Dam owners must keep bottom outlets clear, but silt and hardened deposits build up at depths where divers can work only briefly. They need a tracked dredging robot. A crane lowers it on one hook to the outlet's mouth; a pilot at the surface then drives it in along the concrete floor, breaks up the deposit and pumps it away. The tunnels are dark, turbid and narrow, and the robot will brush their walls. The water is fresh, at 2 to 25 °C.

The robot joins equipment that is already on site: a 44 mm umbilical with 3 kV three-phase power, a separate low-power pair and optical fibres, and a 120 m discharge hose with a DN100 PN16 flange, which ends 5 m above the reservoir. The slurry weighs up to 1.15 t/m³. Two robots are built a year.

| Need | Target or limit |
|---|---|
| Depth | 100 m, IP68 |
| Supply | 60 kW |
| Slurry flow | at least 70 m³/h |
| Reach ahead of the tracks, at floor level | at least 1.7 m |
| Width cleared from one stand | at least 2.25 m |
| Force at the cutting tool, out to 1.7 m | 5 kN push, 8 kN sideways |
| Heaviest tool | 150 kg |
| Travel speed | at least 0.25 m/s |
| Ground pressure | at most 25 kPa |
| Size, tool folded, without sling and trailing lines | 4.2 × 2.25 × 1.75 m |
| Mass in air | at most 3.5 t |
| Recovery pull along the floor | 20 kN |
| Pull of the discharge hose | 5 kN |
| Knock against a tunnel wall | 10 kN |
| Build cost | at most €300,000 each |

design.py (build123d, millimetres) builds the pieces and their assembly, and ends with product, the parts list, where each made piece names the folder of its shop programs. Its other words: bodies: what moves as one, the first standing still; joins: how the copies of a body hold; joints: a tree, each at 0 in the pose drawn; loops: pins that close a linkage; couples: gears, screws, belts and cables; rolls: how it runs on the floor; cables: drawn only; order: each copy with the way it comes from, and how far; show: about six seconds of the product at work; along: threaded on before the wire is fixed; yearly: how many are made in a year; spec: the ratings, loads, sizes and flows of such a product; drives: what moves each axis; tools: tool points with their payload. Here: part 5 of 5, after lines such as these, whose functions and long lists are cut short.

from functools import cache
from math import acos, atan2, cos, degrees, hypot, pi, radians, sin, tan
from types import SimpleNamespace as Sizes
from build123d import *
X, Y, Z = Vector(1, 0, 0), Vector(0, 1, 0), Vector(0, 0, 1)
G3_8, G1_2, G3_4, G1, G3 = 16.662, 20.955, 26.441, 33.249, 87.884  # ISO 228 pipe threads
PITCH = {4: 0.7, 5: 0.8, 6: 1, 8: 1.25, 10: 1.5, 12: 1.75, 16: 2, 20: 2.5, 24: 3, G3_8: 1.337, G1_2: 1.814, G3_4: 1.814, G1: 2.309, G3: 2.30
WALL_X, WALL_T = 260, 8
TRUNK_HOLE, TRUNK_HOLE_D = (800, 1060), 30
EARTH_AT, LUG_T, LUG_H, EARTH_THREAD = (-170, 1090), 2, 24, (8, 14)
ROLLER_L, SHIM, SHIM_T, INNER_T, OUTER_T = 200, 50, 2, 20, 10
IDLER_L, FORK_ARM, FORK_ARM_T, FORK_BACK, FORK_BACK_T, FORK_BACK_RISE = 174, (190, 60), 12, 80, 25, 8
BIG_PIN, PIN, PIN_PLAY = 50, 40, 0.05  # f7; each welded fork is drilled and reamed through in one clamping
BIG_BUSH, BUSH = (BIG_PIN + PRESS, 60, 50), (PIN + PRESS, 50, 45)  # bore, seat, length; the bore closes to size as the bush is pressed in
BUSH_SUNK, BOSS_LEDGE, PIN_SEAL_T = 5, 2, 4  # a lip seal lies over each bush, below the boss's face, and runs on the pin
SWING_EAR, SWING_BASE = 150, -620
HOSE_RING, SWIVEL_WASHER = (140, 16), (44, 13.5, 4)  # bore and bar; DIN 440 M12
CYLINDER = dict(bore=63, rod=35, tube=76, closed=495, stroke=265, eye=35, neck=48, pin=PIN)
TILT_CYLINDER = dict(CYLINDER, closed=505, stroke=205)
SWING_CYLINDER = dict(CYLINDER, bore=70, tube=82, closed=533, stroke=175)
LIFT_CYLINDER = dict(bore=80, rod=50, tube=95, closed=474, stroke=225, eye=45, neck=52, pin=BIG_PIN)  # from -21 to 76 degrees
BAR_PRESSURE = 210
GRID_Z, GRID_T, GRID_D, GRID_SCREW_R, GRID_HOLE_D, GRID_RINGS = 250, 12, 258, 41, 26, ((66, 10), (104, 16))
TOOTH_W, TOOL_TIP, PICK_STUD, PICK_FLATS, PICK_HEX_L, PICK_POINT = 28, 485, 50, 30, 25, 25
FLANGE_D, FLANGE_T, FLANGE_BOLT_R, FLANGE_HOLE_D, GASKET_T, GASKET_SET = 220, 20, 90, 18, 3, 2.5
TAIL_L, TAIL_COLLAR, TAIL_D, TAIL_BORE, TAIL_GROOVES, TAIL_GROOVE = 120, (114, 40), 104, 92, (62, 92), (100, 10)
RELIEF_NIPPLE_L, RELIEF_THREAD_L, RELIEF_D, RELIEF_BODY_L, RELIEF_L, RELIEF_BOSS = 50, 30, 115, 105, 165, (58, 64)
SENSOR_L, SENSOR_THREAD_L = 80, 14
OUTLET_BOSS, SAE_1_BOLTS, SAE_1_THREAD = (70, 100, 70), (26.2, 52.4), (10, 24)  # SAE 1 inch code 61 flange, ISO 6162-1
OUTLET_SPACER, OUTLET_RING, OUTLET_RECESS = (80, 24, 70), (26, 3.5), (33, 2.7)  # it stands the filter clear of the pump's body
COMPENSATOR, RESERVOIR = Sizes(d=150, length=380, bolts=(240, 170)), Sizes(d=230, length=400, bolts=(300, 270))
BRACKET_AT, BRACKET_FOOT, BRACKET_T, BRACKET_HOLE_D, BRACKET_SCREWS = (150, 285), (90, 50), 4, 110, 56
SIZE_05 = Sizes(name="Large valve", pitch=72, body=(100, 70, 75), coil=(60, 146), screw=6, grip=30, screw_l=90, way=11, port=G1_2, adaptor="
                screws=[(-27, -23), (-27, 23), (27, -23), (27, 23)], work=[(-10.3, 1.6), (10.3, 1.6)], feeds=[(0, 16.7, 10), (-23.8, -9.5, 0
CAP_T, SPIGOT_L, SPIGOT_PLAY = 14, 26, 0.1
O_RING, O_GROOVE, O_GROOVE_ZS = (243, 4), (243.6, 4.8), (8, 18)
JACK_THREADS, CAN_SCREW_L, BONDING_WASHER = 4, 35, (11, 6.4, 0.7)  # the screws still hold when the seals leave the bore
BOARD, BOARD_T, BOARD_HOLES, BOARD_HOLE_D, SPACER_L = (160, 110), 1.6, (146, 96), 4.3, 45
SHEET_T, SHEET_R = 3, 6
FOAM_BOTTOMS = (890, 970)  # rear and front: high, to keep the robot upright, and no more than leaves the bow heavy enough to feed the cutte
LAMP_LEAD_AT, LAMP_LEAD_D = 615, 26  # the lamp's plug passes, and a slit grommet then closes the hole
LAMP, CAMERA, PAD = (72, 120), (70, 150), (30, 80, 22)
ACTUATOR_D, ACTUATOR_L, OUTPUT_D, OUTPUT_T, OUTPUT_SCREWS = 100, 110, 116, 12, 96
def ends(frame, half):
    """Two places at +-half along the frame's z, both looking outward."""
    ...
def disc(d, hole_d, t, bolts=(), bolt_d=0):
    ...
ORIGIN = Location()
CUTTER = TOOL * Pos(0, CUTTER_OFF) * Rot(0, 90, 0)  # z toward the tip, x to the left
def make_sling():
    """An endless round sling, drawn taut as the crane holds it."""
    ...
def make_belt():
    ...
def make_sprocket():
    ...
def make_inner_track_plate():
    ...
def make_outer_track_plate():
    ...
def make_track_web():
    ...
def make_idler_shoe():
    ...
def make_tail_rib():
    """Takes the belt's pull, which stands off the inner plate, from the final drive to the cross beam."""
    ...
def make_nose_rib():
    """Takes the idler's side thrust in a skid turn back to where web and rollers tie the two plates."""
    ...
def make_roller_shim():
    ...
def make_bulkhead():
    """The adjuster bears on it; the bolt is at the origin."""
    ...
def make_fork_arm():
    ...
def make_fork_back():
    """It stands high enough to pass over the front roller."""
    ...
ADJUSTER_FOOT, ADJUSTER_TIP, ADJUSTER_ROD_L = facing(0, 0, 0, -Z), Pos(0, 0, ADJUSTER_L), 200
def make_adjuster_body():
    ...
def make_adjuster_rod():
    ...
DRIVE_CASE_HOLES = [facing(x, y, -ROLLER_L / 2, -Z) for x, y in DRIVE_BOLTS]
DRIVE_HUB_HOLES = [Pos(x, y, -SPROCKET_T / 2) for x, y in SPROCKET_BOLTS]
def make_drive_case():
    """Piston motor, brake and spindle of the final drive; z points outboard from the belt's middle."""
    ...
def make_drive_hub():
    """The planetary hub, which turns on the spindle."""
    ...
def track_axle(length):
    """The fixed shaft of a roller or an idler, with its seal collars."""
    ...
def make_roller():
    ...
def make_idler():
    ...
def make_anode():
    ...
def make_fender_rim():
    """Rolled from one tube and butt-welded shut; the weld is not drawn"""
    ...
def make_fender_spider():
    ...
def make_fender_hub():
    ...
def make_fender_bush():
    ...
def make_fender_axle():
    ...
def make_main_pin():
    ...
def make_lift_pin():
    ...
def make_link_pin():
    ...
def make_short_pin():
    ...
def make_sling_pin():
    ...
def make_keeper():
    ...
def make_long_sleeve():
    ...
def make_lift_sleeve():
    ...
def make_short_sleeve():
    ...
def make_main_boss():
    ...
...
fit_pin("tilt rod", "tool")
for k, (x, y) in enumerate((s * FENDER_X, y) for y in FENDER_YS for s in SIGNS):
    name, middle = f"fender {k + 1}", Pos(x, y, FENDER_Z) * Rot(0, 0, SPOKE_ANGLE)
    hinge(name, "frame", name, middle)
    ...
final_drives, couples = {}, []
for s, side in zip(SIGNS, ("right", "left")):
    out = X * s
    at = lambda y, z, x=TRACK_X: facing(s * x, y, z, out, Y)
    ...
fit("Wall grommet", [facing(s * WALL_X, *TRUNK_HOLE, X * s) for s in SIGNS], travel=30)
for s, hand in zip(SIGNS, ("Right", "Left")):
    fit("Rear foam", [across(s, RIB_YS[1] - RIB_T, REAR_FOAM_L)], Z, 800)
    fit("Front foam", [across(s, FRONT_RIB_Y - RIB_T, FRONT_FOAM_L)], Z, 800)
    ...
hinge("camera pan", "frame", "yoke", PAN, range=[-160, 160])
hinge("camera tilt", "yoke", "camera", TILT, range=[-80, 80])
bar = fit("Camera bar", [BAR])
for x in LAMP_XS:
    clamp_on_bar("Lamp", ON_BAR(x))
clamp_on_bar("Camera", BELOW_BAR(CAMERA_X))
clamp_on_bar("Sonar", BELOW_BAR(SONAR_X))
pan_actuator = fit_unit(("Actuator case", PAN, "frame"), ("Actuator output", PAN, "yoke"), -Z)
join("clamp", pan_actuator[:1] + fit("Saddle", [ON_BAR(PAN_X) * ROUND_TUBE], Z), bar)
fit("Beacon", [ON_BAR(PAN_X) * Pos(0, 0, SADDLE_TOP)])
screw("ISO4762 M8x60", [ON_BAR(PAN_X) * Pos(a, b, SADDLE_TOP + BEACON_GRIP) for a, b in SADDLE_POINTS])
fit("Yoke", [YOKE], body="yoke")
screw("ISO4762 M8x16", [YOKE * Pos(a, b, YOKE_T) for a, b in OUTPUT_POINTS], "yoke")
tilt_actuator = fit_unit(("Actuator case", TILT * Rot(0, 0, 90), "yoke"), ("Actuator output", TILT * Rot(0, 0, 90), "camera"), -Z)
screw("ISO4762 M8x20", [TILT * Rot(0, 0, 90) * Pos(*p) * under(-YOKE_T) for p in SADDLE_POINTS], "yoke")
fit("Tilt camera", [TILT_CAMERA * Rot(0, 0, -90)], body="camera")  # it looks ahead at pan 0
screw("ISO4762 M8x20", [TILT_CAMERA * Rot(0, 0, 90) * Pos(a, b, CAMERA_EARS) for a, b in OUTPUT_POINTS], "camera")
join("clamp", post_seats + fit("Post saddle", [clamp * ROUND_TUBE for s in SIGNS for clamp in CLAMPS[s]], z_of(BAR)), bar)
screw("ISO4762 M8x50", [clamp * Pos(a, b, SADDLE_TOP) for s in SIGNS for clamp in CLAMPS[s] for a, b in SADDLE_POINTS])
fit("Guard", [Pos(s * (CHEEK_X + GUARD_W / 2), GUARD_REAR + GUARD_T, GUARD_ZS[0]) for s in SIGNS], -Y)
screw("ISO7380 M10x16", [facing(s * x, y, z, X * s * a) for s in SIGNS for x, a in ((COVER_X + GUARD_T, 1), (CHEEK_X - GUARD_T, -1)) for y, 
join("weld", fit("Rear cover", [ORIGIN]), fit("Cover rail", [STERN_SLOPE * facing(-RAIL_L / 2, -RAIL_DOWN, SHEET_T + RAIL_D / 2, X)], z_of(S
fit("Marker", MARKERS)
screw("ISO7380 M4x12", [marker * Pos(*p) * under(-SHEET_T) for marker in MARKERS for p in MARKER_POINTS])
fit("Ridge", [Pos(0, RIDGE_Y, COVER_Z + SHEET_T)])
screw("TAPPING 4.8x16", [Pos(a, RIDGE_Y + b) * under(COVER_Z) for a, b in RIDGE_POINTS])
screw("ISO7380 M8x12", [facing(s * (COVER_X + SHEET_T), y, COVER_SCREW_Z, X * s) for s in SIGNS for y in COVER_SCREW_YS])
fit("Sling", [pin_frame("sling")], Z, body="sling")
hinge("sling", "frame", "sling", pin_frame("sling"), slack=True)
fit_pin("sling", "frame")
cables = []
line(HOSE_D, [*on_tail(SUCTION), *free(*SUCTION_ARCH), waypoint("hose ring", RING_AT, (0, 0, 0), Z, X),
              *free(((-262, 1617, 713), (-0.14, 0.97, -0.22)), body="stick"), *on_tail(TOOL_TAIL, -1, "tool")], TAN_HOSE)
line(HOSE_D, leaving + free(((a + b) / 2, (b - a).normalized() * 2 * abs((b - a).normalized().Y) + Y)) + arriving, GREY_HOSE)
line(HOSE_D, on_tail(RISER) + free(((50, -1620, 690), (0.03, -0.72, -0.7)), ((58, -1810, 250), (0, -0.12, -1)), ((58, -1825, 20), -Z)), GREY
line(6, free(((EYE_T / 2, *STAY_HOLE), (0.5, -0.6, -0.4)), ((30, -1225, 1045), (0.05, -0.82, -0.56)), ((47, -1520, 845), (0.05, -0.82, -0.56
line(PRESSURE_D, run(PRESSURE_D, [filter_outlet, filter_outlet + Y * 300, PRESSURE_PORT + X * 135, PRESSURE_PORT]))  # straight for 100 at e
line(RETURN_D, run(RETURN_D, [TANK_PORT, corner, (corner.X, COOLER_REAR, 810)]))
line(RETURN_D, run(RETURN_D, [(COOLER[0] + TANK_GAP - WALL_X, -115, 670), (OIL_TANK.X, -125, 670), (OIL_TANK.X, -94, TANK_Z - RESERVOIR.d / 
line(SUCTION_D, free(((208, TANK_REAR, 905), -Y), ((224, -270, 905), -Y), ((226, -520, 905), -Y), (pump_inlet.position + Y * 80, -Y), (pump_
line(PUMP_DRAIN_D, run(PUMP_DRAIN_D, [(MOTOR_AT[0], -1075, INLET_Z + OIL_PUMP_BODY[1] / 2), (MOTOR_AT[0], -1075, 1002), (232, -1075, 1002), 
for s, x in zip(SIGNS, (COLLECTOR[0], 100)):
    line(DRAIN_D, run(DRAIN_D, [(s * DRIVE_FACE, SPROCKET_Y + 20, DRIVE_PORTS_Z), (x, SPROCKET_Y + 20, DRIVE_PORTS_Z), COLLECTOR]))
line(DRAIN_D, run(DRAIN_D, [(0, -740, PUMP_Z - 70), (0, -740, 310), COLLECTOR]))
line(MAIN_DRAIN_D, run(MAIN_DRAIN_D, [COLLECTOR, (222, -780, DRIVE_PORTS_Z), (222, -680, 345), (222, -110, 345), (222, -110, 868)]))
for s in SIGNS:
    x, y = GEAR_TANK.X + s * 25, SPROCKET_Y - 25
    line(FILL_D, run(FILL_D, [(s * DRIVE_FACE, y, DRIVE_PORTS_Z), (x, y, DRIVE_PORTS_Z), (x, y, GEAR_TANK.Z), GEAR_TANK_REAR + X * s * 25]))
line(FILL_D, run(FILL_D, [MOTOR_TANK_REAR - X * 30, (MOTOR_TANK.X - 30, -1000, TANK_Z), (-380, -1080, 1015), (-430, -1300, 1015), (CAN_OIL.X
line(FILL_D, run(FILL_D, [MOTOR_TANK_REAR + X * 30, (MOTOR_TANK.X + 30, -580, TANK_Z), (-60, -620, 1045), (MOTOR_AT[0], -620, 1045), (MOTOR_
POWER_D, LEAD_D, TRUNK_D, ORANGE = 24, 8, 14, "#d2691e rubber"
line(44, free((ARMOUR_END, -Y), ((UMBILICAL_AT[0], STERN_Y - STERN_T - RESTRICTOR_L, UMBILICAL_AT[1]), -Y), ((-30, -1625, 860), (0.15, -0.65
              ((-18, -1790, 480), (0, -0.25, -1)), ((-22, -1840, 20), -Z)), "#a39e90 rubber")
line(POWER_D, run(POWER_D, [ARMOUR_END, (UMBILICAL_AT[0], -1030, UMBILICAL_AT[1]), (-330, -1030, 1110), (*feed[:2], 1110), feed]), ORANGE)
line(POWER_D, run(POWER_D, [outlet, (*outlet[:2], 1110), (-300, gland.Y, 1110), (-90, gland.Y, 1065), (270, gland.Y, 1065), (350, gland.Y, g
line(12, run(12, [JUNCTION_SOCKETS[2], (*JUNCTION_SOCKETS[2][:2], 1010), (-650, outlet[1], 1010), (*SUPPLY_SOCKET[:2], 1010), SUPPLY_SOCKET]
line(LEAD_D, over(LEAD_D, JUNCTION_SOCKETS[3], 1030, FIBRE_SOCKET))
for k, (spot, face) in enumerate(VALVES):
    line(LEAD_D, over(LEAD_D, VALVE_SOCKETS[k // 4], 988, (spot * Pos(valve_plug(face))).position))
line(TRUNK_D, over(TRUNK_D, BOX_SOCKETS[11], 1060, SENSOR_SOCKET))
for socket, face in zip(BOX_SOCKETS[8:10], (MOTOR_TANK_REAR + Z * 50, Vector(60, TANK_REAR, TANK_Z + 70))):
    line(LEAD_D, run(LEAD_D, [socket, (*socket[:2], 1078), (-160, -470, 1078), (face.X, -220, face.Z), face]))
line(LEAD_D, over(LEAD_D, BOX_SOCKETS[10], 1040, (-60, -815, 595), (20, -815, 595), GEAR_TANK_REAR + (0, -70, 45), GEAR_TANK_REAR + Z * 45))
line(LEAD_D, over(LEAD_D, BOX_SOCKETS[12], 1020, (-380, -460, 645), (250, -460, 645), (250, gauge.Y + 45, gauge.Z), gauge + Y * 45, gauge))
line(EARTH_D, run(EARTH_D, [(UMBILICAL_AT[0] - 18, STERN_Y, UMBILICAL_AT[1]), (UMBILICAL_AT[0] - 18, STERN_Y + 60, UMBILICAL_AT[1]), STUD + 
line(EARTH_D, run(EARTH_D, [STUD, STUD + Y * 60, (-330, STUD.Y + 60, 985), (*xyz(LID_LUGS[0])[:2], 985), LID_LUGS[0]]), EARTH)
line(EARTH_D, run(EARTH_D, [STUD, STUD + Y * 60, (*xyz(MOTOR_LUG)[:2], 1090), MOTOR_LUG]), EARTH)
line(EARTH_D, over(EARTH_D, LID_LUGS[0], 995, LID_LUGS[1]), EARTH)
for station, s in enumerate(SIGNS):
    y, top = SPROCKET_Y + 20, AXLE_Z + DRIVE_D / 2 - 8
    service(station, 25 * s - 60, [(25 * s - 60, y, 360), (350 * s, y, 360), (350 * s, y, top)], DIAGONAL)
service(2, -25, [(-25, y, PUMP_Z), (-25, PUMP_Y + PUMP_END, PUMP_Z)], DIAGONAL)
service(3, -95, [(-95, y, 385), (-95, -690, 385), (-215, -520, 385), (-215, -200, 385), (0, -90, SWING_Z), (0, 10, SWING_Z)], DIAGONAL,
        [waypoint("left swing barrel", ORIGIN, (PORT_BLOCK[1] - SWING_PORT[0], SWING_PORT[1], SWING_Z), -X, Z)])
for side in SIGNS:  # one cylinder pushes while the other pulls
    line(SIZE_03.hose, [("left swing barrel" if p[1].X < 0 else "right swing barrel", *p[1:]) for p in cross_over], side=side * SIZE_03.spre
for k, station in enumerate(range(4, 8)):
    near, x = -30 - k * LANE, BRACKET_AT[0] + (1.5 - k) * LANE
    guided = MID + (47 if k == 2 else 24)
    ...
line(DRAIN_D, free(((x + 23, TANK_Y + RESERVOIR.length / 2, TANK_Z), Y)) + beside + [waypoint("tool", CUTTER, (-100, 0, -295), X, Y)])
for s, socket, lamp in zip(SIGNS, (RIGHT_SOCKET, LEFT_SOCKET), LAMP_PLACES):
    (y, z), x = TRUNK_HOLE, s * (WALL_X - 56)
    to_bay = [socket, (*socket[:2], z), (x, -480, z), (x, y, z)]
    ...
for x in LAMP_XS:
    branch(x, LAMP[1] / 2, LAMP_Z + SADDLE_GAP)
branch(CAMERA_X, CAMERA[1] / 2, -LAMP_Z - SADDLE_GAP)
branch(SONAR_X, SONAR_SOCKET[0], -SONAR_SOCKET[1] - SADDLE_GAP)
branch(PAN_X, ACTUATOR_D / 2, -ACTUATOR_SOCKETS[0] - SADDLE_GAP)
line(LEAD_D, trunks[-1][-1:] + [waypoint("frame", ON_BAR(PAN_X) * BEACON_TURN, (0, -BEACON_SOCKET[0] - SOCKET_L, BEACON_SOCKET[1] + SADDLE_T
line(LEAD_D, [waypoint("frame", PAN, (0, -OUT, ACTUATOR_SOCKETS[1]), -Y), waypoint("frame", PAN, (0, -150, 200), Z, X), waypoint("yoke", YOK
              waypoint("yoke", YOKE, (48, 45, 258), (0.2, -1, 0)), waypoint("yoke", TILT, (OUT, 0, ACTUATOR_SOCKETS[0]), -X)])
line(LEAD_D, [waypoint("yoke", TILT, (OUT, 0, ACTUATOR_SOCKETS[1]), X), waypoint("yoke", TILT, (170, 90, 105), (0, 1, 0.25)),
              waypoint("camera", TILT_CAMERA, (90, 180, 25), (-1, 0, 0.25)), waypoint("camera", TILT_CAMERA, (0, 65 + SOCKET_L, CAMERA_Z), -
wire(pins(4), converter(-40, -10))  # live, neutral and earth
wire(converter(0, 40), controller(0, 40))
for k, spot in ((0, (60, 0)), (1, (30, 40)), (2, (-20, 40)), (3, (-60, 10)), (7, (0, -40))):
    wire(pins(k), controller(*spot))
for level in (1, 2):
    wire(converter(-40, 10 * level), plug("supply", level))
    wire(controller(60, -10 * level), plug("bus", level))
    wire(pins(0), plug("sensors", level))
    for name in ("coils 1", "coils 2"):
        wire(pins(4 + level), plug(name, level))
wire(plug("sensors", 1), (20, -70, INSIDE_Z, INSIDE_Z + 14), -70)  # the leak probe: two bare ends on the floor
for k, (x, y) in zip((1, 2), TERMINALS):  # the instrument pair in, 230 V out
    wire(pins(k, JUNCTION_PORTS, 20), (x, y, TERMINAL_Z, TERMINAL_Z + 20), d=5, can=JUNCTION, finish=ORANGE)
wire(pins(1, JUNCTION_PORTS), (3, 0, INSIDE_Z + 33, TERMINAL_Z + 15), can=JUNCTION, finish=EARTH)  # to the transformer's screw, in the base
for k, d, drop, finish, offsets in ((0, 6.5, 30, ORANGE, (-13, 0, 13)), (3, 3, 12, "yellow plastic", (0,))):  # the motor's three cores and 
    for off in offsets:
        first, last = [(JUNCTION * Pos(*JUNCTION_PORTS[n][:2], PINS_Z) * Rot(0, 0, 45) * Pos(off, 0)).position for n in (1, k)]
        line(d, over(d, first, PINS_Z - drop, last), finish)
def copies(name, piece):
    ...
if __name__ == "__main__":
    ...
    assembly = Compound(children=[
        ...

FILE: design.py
        *copies("Hose adaptor", adaptor(G3_8, 22, 9)),  # Hose adaptor
        *copies("Large valve", valve(SIZE_05)),  # Large valve
        *copies("Flow compensator", make_flow_compensator()),  # Flow compensator
        *copies("Large adaptor", adaptor(G1_2, 27, 12)),  # Large adaptor
        *copies("Port plug", make_port_plug()),  # Port plug
        *copies("Elbow adaptor", make_elbow_adaptor()),  # Elbow adaptor
        *copies("Insulator", make_insulator()),  # Insulator
        *copies("Can base", make_can_base()),  # Can base
        *copies("O-ring", o_ring(*O_RING)),  # O-ring
        *copies("Bonding washer", disc(*BONDING_WASHER)),  # Bonding washer
        *copies("Converter", make_converter()),  # Converter
        *copies("Spacer", make_spacer()),  # Spacer
        *copies("Controller", make_controller()),  # Controller
        *copies("Driver board", make_driver_board()),  # Driver board
        *copies("Can tube", make_can_tube()),  # Can tube
        *copies("Pod lid", make_pod_lid()),  # Pod lid
        *copies("Socket", lid_fitting("Socket")),  # Socket
        *copies("Mains socket", lid_fitting("Mains socket")),  # Mains socket
        *copies("Depth sensor", lid_fitting("Depth sensor")),  # Depth sensor
        *copies("Vent valve", lid_fitting("Vent valve")),  # Vent valve
        *copies("Transformer", make_transformer()),  # Transformer
        *copies("Junction lid", make_junction_lid()),  # Junction lid
        *copies("Power socket", make_power_socket()),  # Power socket
        *copies("Sensor box", make_sensor_box()),  # Sensor box
        *copies("Restrictor", make_restrictor()),  # Restrictor
        *copies("Earth lug", make_earth_lug()),  # Earth lug
        *copies("Cylinder barrel", cylinder_barrel(**CYLINDER)),  # Cylinder barrel
        *copies("Cylinder rod", cylinder_rod(**CYLINDER)),  # Cylinder rod
        *copies("Swing cylinder barrel", cylinder_barrel(**SWING_CYLINDER)),  # Swing cylinder barrel
        *copies("Swing cylinder rod", cylinder_rod(**SWING_CYLINDER)),  # Swing cylinder rod
        *copies("Tilt cylinder barrel", cylinder_barrel(**TILT_CYLINDER)),  # Tilt cylinder barrel
        *copies("Tilt cylinder rod", cylinder_rod(**TILT_CYLINDER)),  # Tilt cylinder rod
        *copies("Link pin", make_link_pin()),  # Link pin
        *copies("Keeper", make_keeper()),  # Keeper
        *copies("Compensator", tank(COMPENSATOR)),  # Compensator
        *copies("Reservoir", tank(RESERVOIR)),  # Reservoir
        *copies("Cooler", make_cooler()),  # Cooler
        *copies("Hose bracket", make_hose_bracket()),  # Hose bracket
        *copies("Hose grommet", grommet(BRACKET_HOLE_D, BRACKET_T, BRACKET_HOLE_D - 10)),  # Hose grommet
        *copies("Main boss", make_main_boss()),  # Main boss
        *copies("Post plate", make_post_plate()),  # Post plate
        *copies("Post web", make_post_web()),  # Post web
        *copies("Post cheek", make_post_cheek()),  # Post cheek
        *copies("Long sleeve", make_long_sleeve()),  # Long sleeve
        *copies("Main bush", make_main_bush()),  # Main bush
        *copies("Main seal", pin_seal(BIG_PIN, BIG_BUSH[1])),  # Main seal
        *copies("Main washer", make_main_washer()),  # Main washer
        *copies("Grease nipple", make_grease_nipple()),  # Grease nipple
        *copies("Main pin", make_main_pin()),  # Main pin
        *copies("Boom side", make_boom_side()),  # Boom side
        *copies("Boom skin", make_boom_skin()),  # Boom skin
        *copies("Boom end", make_boom_end()),  # Boom end
        *copies("Hose guide", make_hose_guide()),  # Hose guide
        *copies("Swivel lug", make_swivel_lug()),  # Swivel lug
        *copies("Swivel bush", make_swivel_bush()),  # Swivel bush
        *copies("Swivel stub", make_swivel_stub()),  # Swivel stub
        *copies("Hose ring", o_ring(*HOSE_RING)),  # Hose ring
        *copies("Swivel washer", disc(*SWIVEL_WASHER)),  # Swivel washer
        *copies("Guide liner", make_guide_liner()),  # Guide liner
        *copies("Lift cylinder barrel", cylinder_barrel(**LIFT_CYLINDER)),  # Lift cylinder barrel
        *copies("Lift cylinder rod", cylinder_rod(**LIFT_CYLINDER)),  # Lift cylinder rod
        *copies("Lift pin", make_lift_pin()),  # Lift pin
        *copies("Lift sleeve", make_lift_sleeve()),  # Lift sleeve
        *copies("Stick side", make_stick_side()),  # Stick side
        *copies("Short sleeve", make_short_sleeve()),  # Short sleeve
        *copies("Stick boss", make_stick_boss()),  # Stick boss
        *copies("Stick belly", make_stick_belly()),  # Stick belly
        *copies("Stick top", make_stick_top()),  # Stick top
        *copies("Stick bush", make_stick_bush()),  # Stick bush
        *copies("Stick seal", pin_seal(PIN, BUSH[1])),  # Stick seal
        *copies("Stick washer", make_stick_washer()),  # Stick washer
        *copies("Short pin", make_short_pin()),  # Short pin
        *copies("Motor plate", make_motor_plate()),  # Motor plate
        *copies("Shroud", make_shroud()),  # Shroud
        *copies("Tool cheek", make_tool_cheek()),  # Tool cheek
        *copies("Cutter motor", make_cutter_motor()),  # Cutter motor
        *copies("Cutter shaft", make_cutter_shaft()),  # Cutter shaft
        *copies("Inlet grid", make_inlet_grid()),  # Inlet grid
        *copies("Pilot pick", make_pilot_pick()),  # Pilot pick
        *copies("Crown hub", make_crown_hub()),  # Crown hub
        *copies("Crown ring", make_crown_ring()),  # Crown ring
        *copies("Crown blade", make_crown_blade()),  # Crown blade
        *copies("Tooth", make_tooth()),  # Tooth
        *copies("Crown cap", make_crown_cap()),  # Crown cap
        *copies("Lock washer", make_lock_washer()),  # Lock washer
        *copies("Fender spider", make_fender_spider()),  # Fender spider
        *copies("Fender hub", make_fender_hub()),  # Fender hub
        *copies("Fender rim", make_fender_rim()),  # Fender rim
        *copies("Fender bush", make_fender_bush()),  # Fender bush
        *copies("Fender axle", make_fender_axle()),  # Fender axle
        *copies("Inner track plate", make_inner_track_plate()),  # Inner track plate
        *copies("Track web", make_track_web()),  # Track web
        *copies("Outer track plate", make_outer_track_plate()),  # Outer track plate
        *copies("Tail rib", make_tail_rib()),  # Tail rib
        *copies("Nose rib", make_nose_rib()),  # Nose rib
        *copies("Bulkhead", make_bulkhead()),  # Bulkhead
        *copies("Fork back", make_fork_back()),  # Fork back
        *copies("Fork arm", make_fork_arm()),  # Fork arm
        *copies("Adjuster body", make_adjuster_body()),  # Adjuster body
        *copies("Adjuster rod", make_adjuster_rod()),  # Adjuster rod
        *copies("Roller shim", make_roller_shim()),  # Roller shim
        *copies("Roller shaft", track_axle(ROLLER_L)),  # Roller shaft
        *copies("Roller", make_roller()),  # Roller
        *copies("Idler shaft", track_axle(IDLER_L)),  # Idler shaft
        *copies("Idler", make_idler()),  # Idler
        *copies("Idler shoe", make_idler_shoe()),  # Idler shoe
        *copies("Drive case", make_drive_case()),  # Drive case
        *copies("Drive hub", make_drive_hub()),  # Drive hub
        *copies("Sprocket", make_sprocket()),  # Sprocket
        *copies("Belt", make_belt()),  # Belt
        *copies("Anode", make_anode()),  # Anode
        *copies("Wall grommet", grommet(TRUNK_HOLE_D, WALL_T, TRUNK_D + 4)),  # Wall grommet
        *copies("Rib", make_rib()),  # Rib
        *copies("Front rib", make_front_rib()),  # Front rib
        *copies("Rear foam", foam(RIB_OUTLINE, REAR_FOAM_L, FOAM_BOTTOMS[0])),  # Rear foam
        *copies("Front foam", foam(FRONT_RIB_OUTLINE, FRONT_FOAM_L, FOAM_BOTTOMS[1])),  # Front foam
        *copies("Right bar foot", make_right_bar_foot()),  # Right bar foot
        *copies("Post seat", make_post_seat()),  # Post seat
        *copies("Right housing", make_right_housing()),  # Right housing
        *copies("Lead grommet", grommet(LAMP_LEAD_D, SHEET_T, LEAD_D)),  # Lead grommet
        *copies("Lamp stand", make_lamp_stand()),  # Lamp stand
        *copies("Lamp", can_on_pad(*LAMP)),  # Lamp
        *copies("Left bar foot", make_left_bar_foot()),  # Left bar foot
        *copies("Left housing", make_left_housing()),  # Left housing
        *copies("Camera bar", make_camera_bar()),  # Camera bar
        *copies("Saddle", make_saddle()),  # Saddle
        *copies("Camera", can_on_pad(*CAMERA)),  # Camera
        *copies("Sonar", make_sonar()),  # Sonar
        *copies("Actuator case", make_actuator_case()),  # Actuator case
        *copies("Actuator output", make_actuator_output()),  # Actuator output
        *copies("Beacon", make_beacon()),  # Beacon
        *copies("Yoke", make_yoke()),  # Yoke
        *copies("Tilt camera", make_tilt_camera()),  # Tilt camera
        *copies("Post saddle", make_post_saddle()),  # Post saddle
        *copies("Guard", make_guard()),  # Guard
        *copies("Rear cover", make_rear_cover()),  # Rear cover
        *copies("Cover rail", make_cover_rail()),  # Cover rail
        *copies("Marker", make_marker()),  # Marker
        *copies("Ridge", make_ridge()),  # Ridge
        *copies("Sling", make_sling()),  # Sling
        *copies("Sling pin", make_sling_pin()),  # Sling pin
        *copies("Hex bolt M16x45", standard("ISO4017 M16x45")),  # Hex bolt M16x45
        *copies("Cap screw M16x35", standard("ISO4762 M16x35")),  # Cap screw M16x35
        *copies("Cap screw M12x40", standard("ISO4762 M12x40")),  # Cap screw M12x40
        *copies("Cap screw M10x180", standard("ISO4762 M10x180")),  # Cap screw M10x180
        *copies("Cap screw M12x20", standard("ISO4762 M12x20")),  # Cap screw M12x20
        *copies("Cap screw M6x20", standard("ISO4762 M6x20")),  # Cap screw M6x20
        *copies("Cap screw M16x45", standard("ISO4762 M16x45")),  # Cap screw M16x45
        *copies("Cap screw M10x25", standard("ISO4762 M10x25")),  # Cap screw M10x25
        *copies("Cap screw M5x30", standard("ISO4762 M5x30")),  # Cap screw M5x30
        *copies("Cap screw M6x90", standard("ISO4762 M6x90")),  # Cap screw M6x90
        *copies("Cap screw M4x12", standard("ISO4762 M4x12")),  # Cap screw M4x12
        *copies("Cap screw M4x10", standard("ISO4762 M4x10")),  # Cap screw M4x10
        *copies("Cap screw M6x35", standard("ISO4762 M6x35")),  # Cap screw M6x35
        *copies("Cap screw M8x40", standard("ISO4762 M8x40")),  # Cap screw M8x40
        *copies("Cap screw M10x35", standard("ISO4762 M10x35")),  # Cap screw M10x35
        *copies("Cap screw M10x90", standard("ISO4762 M10x90")),  # Cap screw M10x90
        *copies("Cap screw M8x12", standard("ISO4762 M8x12")),  # Cap screw M8x12
        *copies("Cap screw M8x16", standard("ISO4762 M8x16")),  # Cap screw M8x16
        *copies("Cap screw M8x20", standard("ISO4762 M8x20")),  # Cap screw M8x20
        *copies("Cap screw M8x25", standard("ISO4762 M8x25")),  # Cap screw M8x25
        *copies("Cap screw M20x110", standard("ISO4762 M20x110")),  # Cap screw M20x110
        *copies("Hex bolt M16x40", standard("ISO4017 M16x40")),  # Hex bolt M16x40
        *copies("Hex bolt M16x65", standard("ISO4017 M16x65")),  # Hex bolt M16x65
        *copies("Cap screw M12x35", standard("ISO4762 M12x35")),  # Cap screw M12x35
        *copies("Cap screw M12x45", standard("ISO4762 M12x45")),  # Cap screw M12x45
        *copies("Hex bolt M16x55", standard("ISO4017 M16x55")),  # Hex bolt M16x55
        *copies("Hex bolt M16x30", standard("ISO4017 M16x30")),  # Hex bolt M16x30
        *copies("Hex bolt M16x35", standard("ISO4017 M16x35")),  # Hex bolt M16x35
        *copies("Button screw M10x30", standard("ISO7380 M10x30")),  # Button screw M10x30
        *copies("Tie rod M12x1200", standard("ROD M12x1200")),  # Tie rod M12x1200
        *copies("Lock nut M12", standard("ISO7040 M12")),  # Lock nut M12
        *copies("Lock nut M8", standard("ISO7040 M8")),  # Lock nut M8
        *copies("Button screw M8x20", standard("ISO7380 M8x20")),  # Button screw M8x20
        *copies("Cap screw M8x50", standard("ISO4762 M8x50")),  # Cap screw M8x50
        *copies("Cap screw M8x60", standard("ISO4762 M8x60")),  # Cap screw M8x60
        *copies("Button screw M10x16", standard("ISO7380 M10x16")),  # Button screw M10x16
        *copies("Button screw M4x12", standard("ISO7380 M4x12")),  # Button screw M4x12
        *copies("Tapping screw 4.8x16", standard("TAPPING 4.8x16")),  # Tapping screw 4.8x16
        *copies("Button screw M8x12", standard("ISO7380 M8x12")),  # Button screw M8x12
    ])

S355, S316, SHEET_AL, BAR_AL = "structural steel S355", "stainless steel 316", "aluminium 5052-H32", "aluminium 6061-T6"
BLACK, YELLOW, SLATE, MUD = "#1c1b20 paint", "#ecea1c paint", "#34323c paint", "#4a403c paint"

def made(material, finish, *names):
    return {name: {"folder": name.lower().replace(" ", "_"), "material": material, "finish": finish} for name in names}


def bought(what, material, finish, kg, threads=()):
    return {"bought": what, "material": material, "finish": finish, "grams": round(1000 * kg, 1), **({"threads": list(threads)} if threads else {})}


def thread(d, depth, spots, pitch=None, male=False):
    return [{"male": male, "d": d, "pitch": pitch or PITCH[d], "from": xyz(spot.position), "to": xyz(spot.position - z_of(spot) * depth)} for spot in spots]


def stem(d, length, pitch=None):
    return thread(d, length, [ORIGIN], pitch, True)


def torque(sizes, push=0, pull=0):
    """N m, rounded down, from cylinders that push and pull on levers of so many mm."""
    return BAR_PRESSURE / 10 * pi / 4 * (sizes["bore"] ** 2 * (push + pull) - sizes["rod"] ** 2 * pull) / 1000 // 100 * 100


def ram(sizes, valves="load-holding and cross-port relief valves"):
    return f"subsea hydraulic cylinder {sizes['bore']}/{sizes['rod']} x {sizes['stroke']}, 210 bar, cushioned, with sealed self-lubricating eyes, {valves} and in-rod sensor"


FINAL_DRIVE = "subsea final drive: piston motor 23 cc, oil-filled planetary hub 36:1 with compensation port, disc brake, speed pickup, 2500 N m"
ROLLER = "subsea track roller 130 on its shaft, oil-filled, with a compensating diaphragm in the shaft"
IDLER = "subsea track idler 336 on its shaft, oil-filled, with a compensating diaphragm in the shaft"
ADJUSTER = "track adjuster: grease cylinder 50 x 100 on a recoil spring caged at 30 kN, 60 mm of recoil"
RAM, SWING_RAM, TILT_RAM, LIFT_RAM = ram(CYLINDER), ram(SWING_CYLINDER), ram(TILT_CYLINDER), ram(LIFT_CYLINDER, "counterbalance valve")
CUTTER_DRIVE = "orbital hydraulic motor 500 cc on a taper roller housing that its case drain fills, with face seal, pressure transducer and 50 mm hexagon shaft, SAE B, 1400 N m"
SLURRY_PUMP = "hydraulic slurry pump DN100, 80 m3/h at 36 m, piston motor 45 cc with pressure transducer, 1450 rpm"
ACTUATOR = "oil-filled rotary actuator 24 V 12 W, 100:1 self-locking, absolute encoder, 20 N m"
POWER_MOTOR = "oil-filled subsea motor 3000 V 55 kW, 4 poles, SAE C"
PISTON_PUMP = "pressure-compensated piston pump 100 cc, 210 bar, SAE C, with 355 N m torque limiter and relief valve"
FOAM = "PVC buoyancy block 200 kg/m3 for 190 m, cut to size"

product = {
    "name": "Deep-water dredging robot",
    "yearly": 2,
    "pieces": {
        **made(S355, BLACK, "Wall", "Cross beam", "Beam flange", "Rear beam", "Outrigger", "Sill", "Sill post", "Gusset", "Floor bearer", "Lift beam", "Platform", "Side panel", "Stern cheek",
               "Stern plate", "Tow lug", "Riser lug", "Bridge plate", "Bridge pad", "Lift rail", "Swing bracket", "Swing web", "Swing anchor", "Pump bed", "Pipe flange", "Nipple", "Hose tail",
               "Main boss", "Long sleeve", "Lift sleeve", "Link sleeve", "Post plate", "Post web", "Post cheek", "Boom side", "Boom skin", "Boom end", "Tool cheek", "Motor plate", "Shroud",
               "Crown hub", "Crown ring", "Crown blade", "Fender rim", "Fender spider", "Fender hub", "Right bar foot", "Left bar foot", "Post seat", "Hose guide", "Swivel lug", "Crush tube", "Ballast plate"),
        **made(S355, YELLOW, "Stick side", "Stick top", "Stick belly", "Stick boss", "Short sleeve"),
        **made(S355, "#e0b81e paint", "Guard"),
        **made(S355, MUD, "Inner track plate", "Outer track plate", "Track web", "Tail rib", "Nose rib", "Bulkhead", "Fork arm", "Fork back", "Idler shoe"),
        **made("wear steel 450 HB", MUD, "Sprocket", "Inlet grid"),
        **made("stainless steel 420", "stainless steel", "Main pin", "Lift pin", "Link pin", "Short pin", "Sling pin"),
        **made(S316, "stainless steel", "Keeper", "Fender axle", "Crown cap", "Camera bar", "Lamp stand", "Yoke", "Hose bracket", "Roller shim", "Swivel stub", "Outlet spacer"),
        **made("phosphor bronze", "bronze", "Main bush", "Stick bush", "Main washer", "Stick washer", "Swivel bush"),
        **made(SHEET_AL, YELLOW, "Right housing", "Left housing"),
        **made(SHEET_AL, SLATE, "Rear cover"),
        **made(BAR_AL, SLATE, "Cover rail"),
        **made(SHEET_AL, BLACK, "Rib", "Front rib", "Post saddle"),
        **made(BAR_AL, "dark grey anodised aluminium", "Manifold", "Can tube", "Can base", "Pod lid", "Junction lid"),
        **made("acetal (POM)", "white plastic", "Fender bush", "Insulator", "Motor pad"),
        **made("acetal (POM)", "#ecea1c plastic", "Marker"),
        **made(SHEET_AL, "aluminium", "Saddle"),
        **made("PA12", "#44424c plastic", "Ridge"),
        **made("rubber NBR", "black rubber", "Gasket"),
        **made("FR4", "green", "Driver board"),
        "Belt": bought("steel-cord rubber track 320 x 86 x 52", "rubber", "#5c4032 rubber", 145),
        "Drive case": bought(FINAL_DRIVE, "cast iron", MUD, 30, thread(12, 22, DRIVE_CASE_HOLES)),
        "Drive hub": bought(FINAL_DRIVE, "cast iron", MUD, 28, thread(12, 22, DRIVE_HUB_HOLES)),
        "Roller shaft": bought(ROLLER, "steel", "steel", 2, thread(16, 36, ends(ORIGIN, ROLLER_L / 2))),
        "Roller": bought(ROLLER, "hardened steel", MUD, 8.5),
        "Idler shaft": bought(IDLER, "steel", "steel", 1.8, thread(16, 36, ends(ORIGIN, IDLER_L / 2))),
        "Idler": bought(IDLER, "hardened steel", MUD, 25),
        "Adjuster body": bought(ADJUSTER, "steel", MUD, 14, thread(16, 30, [ADJUSTER_FOOT])),
        "Adjuster rod": bought(ADJUSTER, "stainless steel", "chrome", 3, thread(16, 30, [ADJUSTER_TIP])),
        "Anode": bought("magnesium anode 300 x 60 x 25, bolt-on", "magnesium", "#a09ca0 paint", 0.8),
        "Cylinder barrel": bought(RAM, "steel", BLACK, 9),
        "Cylinder rod": bought(RAM, "stainless steel", "chrome", 5),
        "Swing cylinder barrel": bought(SWING_RAM, "steel", BLACK, 8),
        "Swing cylinder rod": bought(SWING_RAM, "stainless steel", "chrome", 5.5),
        "Tilt cylinder barrel": bought(TILT_RAM, "steel", BLACK, 8),
        "Tilt cylinder rod": bought(TILT_RAM, "stainless steel", "chrome", 5),
        "Lift cylinder barrel": bought(LIFT_RAM, "steel", BLACK, 12.5),
        "Lift cylinder rod": bought(LIFT_RAM, "stainless steel", "chrome", 8),
        "Grease nipple": bought("grease nipple DIN 71412 M8", "stainless steel", "stainless steel", 0.006, stem(8, 8)),
        "Main seal": bought(f"steel-cased pin wiper seal {BIG_PIN} x {BIG_BUSH[1]} x {PIN_SEAL_T}, NBR", "rubber NBR", "black rubber", 0.008),
        "Stick seal": bought(f"steel-cased pin wiper seal {PIN} x {BUSH[1]} x {PIN_SEAL_T}, NBR", "rubber NBR", "black rubber", 0.006),
        "Cutter motor": bought(CUTTER_DRIVE, "cast iron", "#3a363c paint", 42, thread(12, 25, CUTTER_FLANGE_HOLES) + thread(8, 18, CUTTER_NOSE_HOLES)),
        "Cutter shaft": bought(CUTTER_DRIVE, "hardened steel", "steel", 7, thread(16, 40, [Pos(0, 0, SHAFT_END)])),
        "Pilot pick": bought("carbide pilot pick on an M16 stud", "hardened steel", "blackened steel", 0.5, stem(16, PICK_STUD)),
        "Lock washer": bought("pair of wedge-locking washers M16", "stainless steel", "stainless steel", 0.007),
        "Tooth": bought("weld-on carbide chisel tooth 28 wide", "steel", "blackened steel", 0.1),
        "Pump casing": bought(SLURRY_PUMP, "cast iron", "#1f4a44 paint", 175, thread(16, 26, PUMP_FLANGE_HOLES + PUMP_FOOT_HOLES)),
        "Impeller": bought(SLURRY_PUMP, "high-chromium cast iron", "steel", 20),
        "Elbow": bought("butt-weld elbow DN100 90 deg short radius, 114.3 x 6", "steel", BLACK, 2.6),
        "Half elbow": bought("butt-weld elbow DN100 45 deg long radius, 114.3 x 6", "steel", BLACK, 1.9),
        "Tee": bought("butt-weld reducing tee DN100 x DN80, 114.3 x 6", "steel", BLACK, 3.7),
        "Relief nipple": bought("weld nipple G3, 50 long", "steel", BLACK, 0.55, thread(G3, RELIEF_THREAD_L, [Pos(0, 0, RELIEF_NIPPLE_L)], male=True)),
        "Relief valve": bought("spring-loaded vacuum relief valve DN80 G3 with strainer and gauge port, opens at 0.5 bar, 80 m3/h at 0.75 bar", "stainless steel", "stainless steel", 3.8,
                               thread(G3, RELIEF_THREAD_L, [RELIEF_MOUTH]) + thread(G1_2, SENSOR_THREAD_L + 2, [GAUGE_PORT])),
        "Suction sensor": bought("subsea pressure sensor G1/2 with flush diaphragm, 16 bar absolute, 5 V", "stainless steel", "stainless steel", 0.3, stem(G1_2, SENSOR_THREAD_L)),
        "Hose clamp": bought("shell of a bolted safety hose clamp DN100, EN 14420-3", "stainless steel", "stainless steel", 1),
        "Power motor": bought(POWER_MOTOR, "aluminium", "#8a8a2a paint", 175, thread(16, 30, MOTOR_FOOT_HOLES) + thread(12, 26, MOTOR_FACE_HOLES) + thread(*EARTH_THREAD, [MOTOR_EARTH])),
        "Motor shaft": bought(POWER_MOTOR, "steel", "steel", 60),
        "Oil pump": bought(PISTON_PUMP, "cast iron", BLACK, 40, thread(*SAE_1_THREAD, OUTLET_HOLES)),
        "Oil pump shaft": bought(PISTON_PUMP, "hardened steel", "steel", 5),
        "Filter": bought("pressure filter 10 micron, 160 L/min, 250 bar, side-flanged for SAE 1 inch code 61, outlet G1", "stainless steel", "stainless steel", 11),
        "Outlet ring": {"bought": f"ORING {OUTLET_RING[0]}x{OUTLET_RING[1]}"},
        "Compensator": bought("oil compensator 3 L, 0.5 bar, with level sensor and fill coupling, filled", "acetal", "black plastic", 9),
        "Reservoir": bought("compensated hydraulic reservoir 13 L, 0.5 bar, with level and temperature sensors and fill coupling, filled", "aluminium", "aluminium", 24),
        "Cooler": bought("submerged plate oil cooler 2 m2, 0.8 kW/K at 140 L/min, with cold-start bypass, filled", "stainless steel", "stainless steel", 32),
        "Flow compensator": bought("sandwich pressure compensator ISO 4401-05, meter-in, 8 bar", "steel", "#23468c paint", 3.2),
        "Valve": bought("subsea proportional valve ISO 4401-03, potted 20 ohm coils 24 V 0.8 A", "steel", "#23468c paint", 2.2),
        "Large valve": bought("subsea proportional valve ISO 4401-05, potted 15 ohm coils 24 V 1.1 A", "steel", "#23468c paint", 7),
        "Large adaptor": bought("hose adaptor G1/2", "stainless steel", "stainless steel", 0.11, stem(G1_2, 12)),
        "Hose adaptor": bought("hose adaptor G3/8", "stainless steel", "stainless steel", 0.07, stem(G3_8, 12)),
        "Elbow adaptor": bought("adjustable elbow adaptor G1", "stainless steel", "stainless steel", 0.5, stem(G1, 12)),
        "Port plug": bought("port plug G3/4 with seal", "stainless steel", "stainless steel", 0.07, stem(G3_4, 12)),
        "O-ring": {"bought": f"ORING {O_RING[0]}x{O_RING[1]}"},
        "Socket": bought("keyed subsea bulkhead connector M16, 16 ways of 300 V 5 A and 2 fibres, with face seal", "stainless steel", "black rubber", 0.15, stem(16, CAP_T + SPIGOT_L)),
        "Mains socket": bought("keyed subsea bulkhead connector M20, 3 ways of 600 V 10 A with leading earth, with face seal", "stainless steel", "black rubber", 0.25, stem(20, CAP_T + SPIGOT_L)),
        "Power socket": bought("keyed subsea power connector, flanged, for a 50 hole: 5 ways of 3.3 kV 25 A, earth and 2 fibres, with face seal", "stainless steel", "black rubber", 1.9),
        "Depth sensor": bought("bulkhead depth sensor M16, 20 bar absolute, with face seal", "stainless steel", "stainless steel", 0.2, stem(16, CAP_T + SPIGOT_L)),
        "Vent valve": bought("pressure relief and vent valve M16, opens outward at 1 bar, with face seal", "stainless steel", "stainless steel", 0.12, stem(16, CAP_T + SPIGOT_L)),
        "Bonding washer": bought("toothed earthing washer M6", "stainless steel", "stainless steel", 0.0004),
        "Sensor box": bought("potted subsea sensor distributor, 14 keyed sockets, each sensor's 5 V on a resettable fuse of 50 mA", "polyurethane", "black plastic", 2.2, thread(10, 22, SENSOR_BOX_HOLES)),
        "Converter": bought("potted power supply 230 V to 24 V 600 W, fused", "aluminium", "aluminium", 0.6),
        "Controller": bought("embedded controller 24 V 15 W with fibre multiplexer, network switch and attitude sensor", "FR4", "green", 0.35),
        "Spacer": bought("hexagon spacer M4 x 45, male and female", "brass", "brass", 0.014, stem(4, 8) + thread(4, 10, [Pos(0, 0, SPACER_L)])),
        "Transformer": bought("potted toroidal transformer 3000 V to 230 V 1 kVA, fused, with terminals", "copper", "black plastic", 14),
        "Restrictor": bought("umbilical termination with bend restrictor, for 44 mm cable", "stainless steel", "black plastic", 4),
        "Earth lug": bought("upright ring terminal M8 for 10 mm2", "copper", "copper", 0.015),
        "Hose grommet": bought("slit rubber grommet for a 110 hole in 4 mm plate", "rubber", "black rubber", 0.02),
        "Wall grommet": bought("slit rubber grommet for a 30 hole in 8 mm plate", "rubber", "black rubber", 0.01),
        "Lead grommet": bought("slit rubber grommet for a 26 hole in 3 mm sheet", "rubber", "black rubber", 0.005),
        "Guide liner": bought("rubber grommet strip for 8 mm plate, cut to length", "rubber", "black rubber", 0.01),
        "Hose ring": bought("welded round ring 16 x 140, polished", "stainless steel", "stainless steel", 0.78),
        "Swivel washer": bought("large washer DIN 440 M12", "stainless steel", "stainless steel", 0.043),
        "Edge trim": bought("clip-on rubber edge trim for 8 mm plate, cut to length", "rubber", "black rubber", 0.05),
        "Rear foam": bought(FOAM, "rigid PVC", "#2a2a2a plastic", 21),
        "Front foam": bought(FOAM, "rigid PVC", "#2a2a2a plastic", 10),
        "Lamp": bought("subsea LED lamp 24 V 30 W", "aluminium", "aluminium", 0.8, thread(8, 18, PAD_HOLES)),
        "Camera": bought("subsea camera 24 V 4 W", "aluminium", "aluminium", 0.7, thread(8, 18, PAD_HOLES)),
        "Tilt camera": bought("subsea zoom camera 24 V 6 W", "stainless steel", "stainless steel", 1.3),
        "Sonar": bought("scanning sonar 24 V 10 W", "aluminium", "aluminium", 2, thread(8, 18, PAD_HOLES)),
        "Beacon": bought("acoustic position beacon 24 V 2 W", "aluminium", "aluminium", 1),
        "Actuator case": bought(ACTUATOR, "stainless steel", "stainless steel", 2.4, thread(8, 18, PAD_HOLES)),
        "Actuator output": bought(ACTUATOR, "stainless steel", "stainless steel", 0.9, thread(8, OUTPUT_T, OUTPUT_HOLES)),
        "Sling": bought("endless round sling 8 t, 1.15 m", "polyester", "#6e642c plastic", 2.5),
        **{name: {"bought": designation, "finish": "stainless steel"} for name, designation in fasteners.items()},
    },
    "bodies": bodies,
    "joins": joins,
    "joints": joints,
    "loops": loops,
    "couples": couples,  # idlers and rollers run on the inside of their belt
    "rolls": {"along": xyz(Y), "wheels": [["right track", "Sprocket-1"], ["left track", "Sprocket-2"]]},  # the sprockets drive the belts, which lie on the floor
    "drives": [
        *[{"joint": f"{side} track", "by": unit, "rated": 2200, "peak": 2500, "speed": 97, "brake": True} for side, unit in final_drives.items()],
        # Cylinders are rated in the way that lifts, on the shortest lever of their range, and peak pushing on the longest.
        # Their brake is a load-holding valve and the camera's a self-locking gear; the swing has a second cylinder
        {"joint": "swing", "by": swing_cylinder, "rated": torque(SWING_CYLINDER, 118, 126), "peak": torque(SWING_CYLINDER, SWING_EAR, SWING_EAR), "speed": 10, "brake": True},
        {"joint": "boom", "by": lift_cylinder, "rated": torque(LIFT_CYLINDER, push=100), "peak": torque(LIFT_CYLINDER, push=149), "speed": 10, "brake": True},
        {"joint": "stick", "by": stick_cylinder, "rated": torque(CYLINDER, pull=69), "peak": torque(CYLINDER, push=149), "speed": 15, "brake": True},
        {"joint": "tilt", "by": tilt_cylinder, "rated": torque(TILT_CYLINDER, pull=76), "peak": torque(TILT_CYLINDER, push=130), "speed": 20, "brake": True},
        {"joint": "cutter", "by": cutter_motor, "rated": 1200, "peak": 1400, "speed": 720},
        {"joint": "slurry pump", "by": slurry_pump, "rated": 125, "peak": 145, "speed": 8700},
        {"joint": "power unit", "by": power_motor, "rated": 355, "peak": 700, "speed": 8800},
        {"joint": "camera pan", "by": pan_actuator, "rated": 15, "peak": 20, "speed": 20, "brake": True},
        {"joint": "camera tilt", "by": tilt_actuator, "rated": 15, "peak": 20, "speed": 20, "brake": True},
    ],
    "tools": [{"on": "Crown hub-1", "at": xyz((CUTTER * Pos(0, 0, TOOL_TIP)).position), "payload_kg": 150}],  # the heaviest tool, hung on the cutter and not in its place

    "cables": cables,
    "order": order,
    "show": [
        {"move": {"roll": 500, "camera pan": 60, "power unit": 720}, "seconds": 1.5},
        {"move": {"boom": -38, "stick": 45, "tilt": 5, "camera tilt": 40, "cutter": 180}, "seconds": 1.5},
        {"move": {"swing": 30, "cutter": 720, "slurry pump": 720}, "seconds": 1},
        {"move": {"swing": -30, "cutter": 1800, "slurry pump": 2160, "camera pan": -20}, "seconds": 1.5},
        {"move": {"swing": 0, "boom": 0, "stick": 0, "tilt": 0, "camera tilt": 0, "camera pan": 0}, "seconds": 1.5},
    ],
    "spec": {
        "grams": 3_100_000,
        "volts": 3000,
        "watts": 60_000,
        "ip": 68,
        "mates": [["Pipe flange-1", f"PCD {2 * FLANGE_BOLT_R}"], ["Manifold-1", "G3/8"], ["Manifold-1", "G1/2"], ["Manifold-1", "G1"]],
        "flows": [{"of": "water", "bar": 4, "in": xyz((SUCTION * Pos(0, 0, TAIL_L - 10)).position), "out": xyz((DISCHARGE * Pos(0, 0, TAIL_L - 10)).position), "bore": GRID_HOLE_D}],
        "loads": [
            {"on": "Sling pin-1", "newtons": 31_000, "way": xyz(Z)},
            {"on": "Tow lug-1", "newtons": 20_000, "way": xyz(-Y)},  # it slides with the brakes set
            {"on": "Riser lug-1", "newtons": 5000, "way": xyz(-Y)},
            {"on": "Crown hub-1", "newtons": 5000, "way": xyz(-z_of(CUTTER))},
            {"on": "Crown hub-1", "newtons": 8000, "way": xyz(X)},  # the side force of a sweep
            {"in": "Manifold-1", "bar": BAR_PRESSURE},
            {"in": "Outlet spacer-1", "bar": BAR_PRESSURE},
            {"in": "Nipple-1", "bar": 6},
        ],
    },
}
